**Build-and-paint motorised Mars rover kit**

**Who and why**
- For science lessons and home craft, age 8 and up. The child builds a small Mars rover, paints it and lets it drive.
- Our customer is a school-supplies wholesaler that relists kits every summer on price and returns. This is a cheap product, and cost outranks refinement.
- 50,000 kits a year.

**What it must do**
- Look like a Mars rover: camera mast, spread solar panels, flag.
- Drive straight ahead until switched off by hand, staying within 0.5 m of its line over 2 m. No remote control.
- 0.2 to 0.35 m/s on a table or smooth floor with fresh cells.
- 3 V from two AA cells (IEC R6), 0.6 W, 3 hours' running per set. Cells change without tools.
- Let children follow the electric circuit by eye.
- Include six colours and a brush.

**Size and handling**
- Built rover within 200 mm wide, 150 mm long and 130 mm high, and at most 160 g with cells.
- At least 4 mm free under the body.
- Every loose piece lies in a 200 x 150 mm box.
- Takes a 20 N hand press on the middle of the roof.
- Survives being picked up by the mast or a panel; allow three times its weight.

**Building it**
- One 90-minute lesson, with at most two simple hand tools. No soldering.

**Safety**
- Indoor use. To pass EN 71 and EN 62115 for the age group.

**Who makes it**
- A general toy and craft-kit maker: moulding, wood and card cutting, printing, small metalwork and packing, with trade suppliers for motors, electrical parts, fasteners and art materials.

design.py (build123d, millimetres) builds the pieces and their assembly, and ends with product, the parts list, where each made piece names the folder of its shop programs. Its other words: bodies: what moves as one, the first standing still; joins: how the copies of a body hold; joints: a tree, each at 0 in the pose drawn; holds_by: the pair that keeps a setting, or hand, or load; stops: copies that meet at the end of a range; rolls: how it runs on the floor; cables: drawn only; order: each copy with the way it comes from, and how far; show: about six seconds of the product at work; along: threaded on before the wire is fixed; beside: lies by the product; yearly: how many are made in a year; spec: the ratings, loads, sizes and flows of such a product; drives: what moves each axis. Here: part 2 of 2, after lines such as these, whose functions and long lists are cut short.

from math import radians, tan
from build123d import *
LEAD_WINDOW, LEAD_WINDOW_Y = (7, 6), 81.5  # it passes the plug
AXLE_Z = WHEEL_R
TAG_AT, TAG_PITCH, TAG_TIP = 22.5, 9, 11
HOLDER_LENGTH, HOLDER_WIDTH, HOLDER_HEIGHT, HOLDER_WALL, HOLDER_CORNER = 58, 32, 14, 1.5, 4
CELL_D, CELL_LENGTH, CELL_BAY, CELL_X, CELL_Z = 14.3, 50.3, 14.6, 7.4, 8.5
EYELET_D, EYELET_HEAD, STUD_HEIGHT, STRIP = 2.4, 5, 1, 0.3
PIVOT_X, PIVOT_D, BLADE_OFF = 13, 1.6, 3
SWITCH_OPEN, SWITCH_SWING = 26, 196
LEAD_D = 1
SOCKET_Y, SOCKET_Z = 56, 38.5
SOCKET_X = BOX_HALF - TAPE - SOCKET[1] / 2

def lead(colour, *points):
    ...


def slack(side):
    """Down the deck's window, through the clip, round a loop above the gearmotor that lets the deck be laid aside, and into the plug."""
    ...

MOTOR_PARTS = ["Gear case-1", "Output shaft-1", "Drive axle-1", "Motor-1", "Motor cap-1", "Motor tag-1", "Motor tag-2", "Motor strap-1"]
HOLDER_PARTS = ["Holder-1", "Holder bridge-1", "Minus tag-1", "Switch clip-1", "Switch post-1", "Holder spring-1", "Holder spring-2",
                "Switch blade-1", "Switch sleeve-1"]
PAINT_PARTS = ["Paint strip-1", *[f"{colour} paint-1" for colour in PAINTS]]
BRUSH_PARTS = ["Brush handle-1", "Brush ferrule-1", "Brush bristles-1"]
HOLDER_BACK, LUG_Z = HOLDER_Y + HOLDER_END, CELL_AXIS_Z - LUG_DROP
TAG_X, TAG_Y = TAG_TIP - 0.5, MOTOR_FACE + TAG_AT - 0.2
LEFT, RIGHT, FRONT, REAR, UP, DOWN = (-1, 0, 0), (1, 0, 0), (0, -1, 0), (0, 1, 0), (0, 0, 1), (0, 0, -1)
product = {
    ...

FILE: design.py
    # One rail: 3 V from two AA cells in series, 0.15 A running light and 1.15 A stalled; leads, plug and switch bear 2 A.
    # Plus stud, clip, blade, post, red lead, plug, socket, motor, socket, plug, black lead, minus tag.
    # The leads are soldered to lugs and tags, and crimped in plug and socket.
    # Against an obstacle the wheels skid and the motor runs on at 0.25 A; it stalls only while a wheel is held.
    # The knife switch is the motor's only driver and its stop. As is usual in such kits, there is no board, brake, encoder or sensor.
    # The fuse that must cut off a stalled motor or a short is still missing: no release without it.
    "cables": [
        lead("red", ((PIVOT_X, HOLDER_BACK + STRIP + LEAD_D / 2, LUG_Z), (-1, 0.4, 0)), ((5.5, LEAD_WINDOW_Y - 0.5, LUG_Z - 0.5), LEFT), *slack(1)),
        lead("black", ((-CELL_X, HOLDER_BACK - HOLDER_WALL, LUG_Z), REAR), ((-CELL_X, HOLDER_BACK + 0.5, LUG_Z), REAR),
             ((-4, LEAD_WINDOW_Y, LUG_Z - 0.8), (1, 0, -0.5)), *slack(-1)),
        lead("red", ((SOCKET_X, SOCKET_Y, SOCKET_Z - 1), FRONT), ((11.2, 50, 30), DOWN), ((11.2, 58, AXLE_Z + TAG_PITCH / 2), REAR),
             ((TAG_X, TAG_Y, AXLE_Z + TAG_PITCH / 2), REAR)),
        lead("black", ((SOCKET_X, SOCKET_Y, SOCKET_Z + 1), FRONT), ((11.2, 46, 30), DOWN), ((11.2, 58, AXLE_Z - TAG_PITCH / 2), REAR),
             ((TAG_X, TAG_Y, AXLE_Z - TAG_PITCH / 2), REAR)),
    ],
    "order": [
        # Each bolt is locked to the far wall by its flange nut. The two then stand as studs, and pilot the gearmotor and the near wall.
        {"put": ["Side wall-2"]},
        {"put": ["Bolt-1"], "from": RIGHT, "travel": 40},
        {"put": ["Flange nut-1"], "from": LEFT, "travel": 40},
        {"put": ["Bolt-2"], "from": RIGHT, "travel": 40},
        {"put": ["Flange nut-2"], "from": LEFT, "travel": 40},
        {"put": MOTOR_PARTS, "from": LEFT, "travel": 65},
        {"put": ["Flange nut-3", "Flange nut-4"], "from": LEFT, "travel": 15},
        {"put": ["Tape pad-1"], "from": LEFT, "travel": 40},
        {"put": ["Socket-1"], "from": LEFT, "travel": 40},
        {"put": ["Side wall-1"], "from": LEFT, "travel": 35},
        {"put": ["Nut-1", "Nut-2"], "from": LEFT, "travel": 15},
        {"put": ["Mast plate-1"], "from": FRONT, "travel": 15},
        {"put": ["Rear plate-1"], "from": REAR, "travel": 15},
        {"put": ["Axle-1"], "from": LEFT, "travel": 70},
        {"put": ["Spacer-1"], "from": LEFT, "travel": 30},
        {"put": ["Spacer-2"], "from": RIGHT, "travel": 30},
        # The wheels are pressed home with the axle's other end on the table, so the gearmotor takes none of the force.
        {"put": ["Wheel-1", "Wheel-3"], "from": LEFT, "travel": 20},
        {"put": ["Wheel-2", "Wheel-4"], "from": RIGHT, "travel": 20},
        {"group": "deck", "steps": [
            {"put": ["Deck-1"]},
            {"put": ["Holder tape-1"], "from": UP, "travel": 10},
            {"put": HOLDER_PARTS, "from": UP, "travel": 10},
            {"put": ["Lead clip-1"], "from": DOWN, "travel": 10}]},
        {"put": ["Plug-1"], "path": [[0, 8, 0], [0, 0, 40]]},
        {"put": ["@deck"], "from": UP, "travel": 75},
        {"put": ["Flag-1"], "from": UP, "travel": 75},
        {"put": ["Cell-1"], "from": UP, "travel": 75},
        {"put": ["Cell-2"], "from": UP, "travel": 75},
        {"put": ["Lid-1"], "from": UP, "travel": 75},
        {"put": PAINT_PARTS, "from": LEFT, "travel": 60},
        {"put": BRUSH_PARTS, "from": UP, "travel": 30},
    ],
    "beside": PAINT_PARTS + BRUSH_PARTS,
    "show": [
        {"move": {"switch": -SWITCH_OPEN}, "seconds": 1},
        {"move": {"front axle": 1080}, "seconds": 4, "steady": True},
        {"move": {"switch": 40}, "seconds": 1},
    ],
    "spec": {"grams": 135, "volts": 3, "watts": 0.6, "run_hours": 3},
}
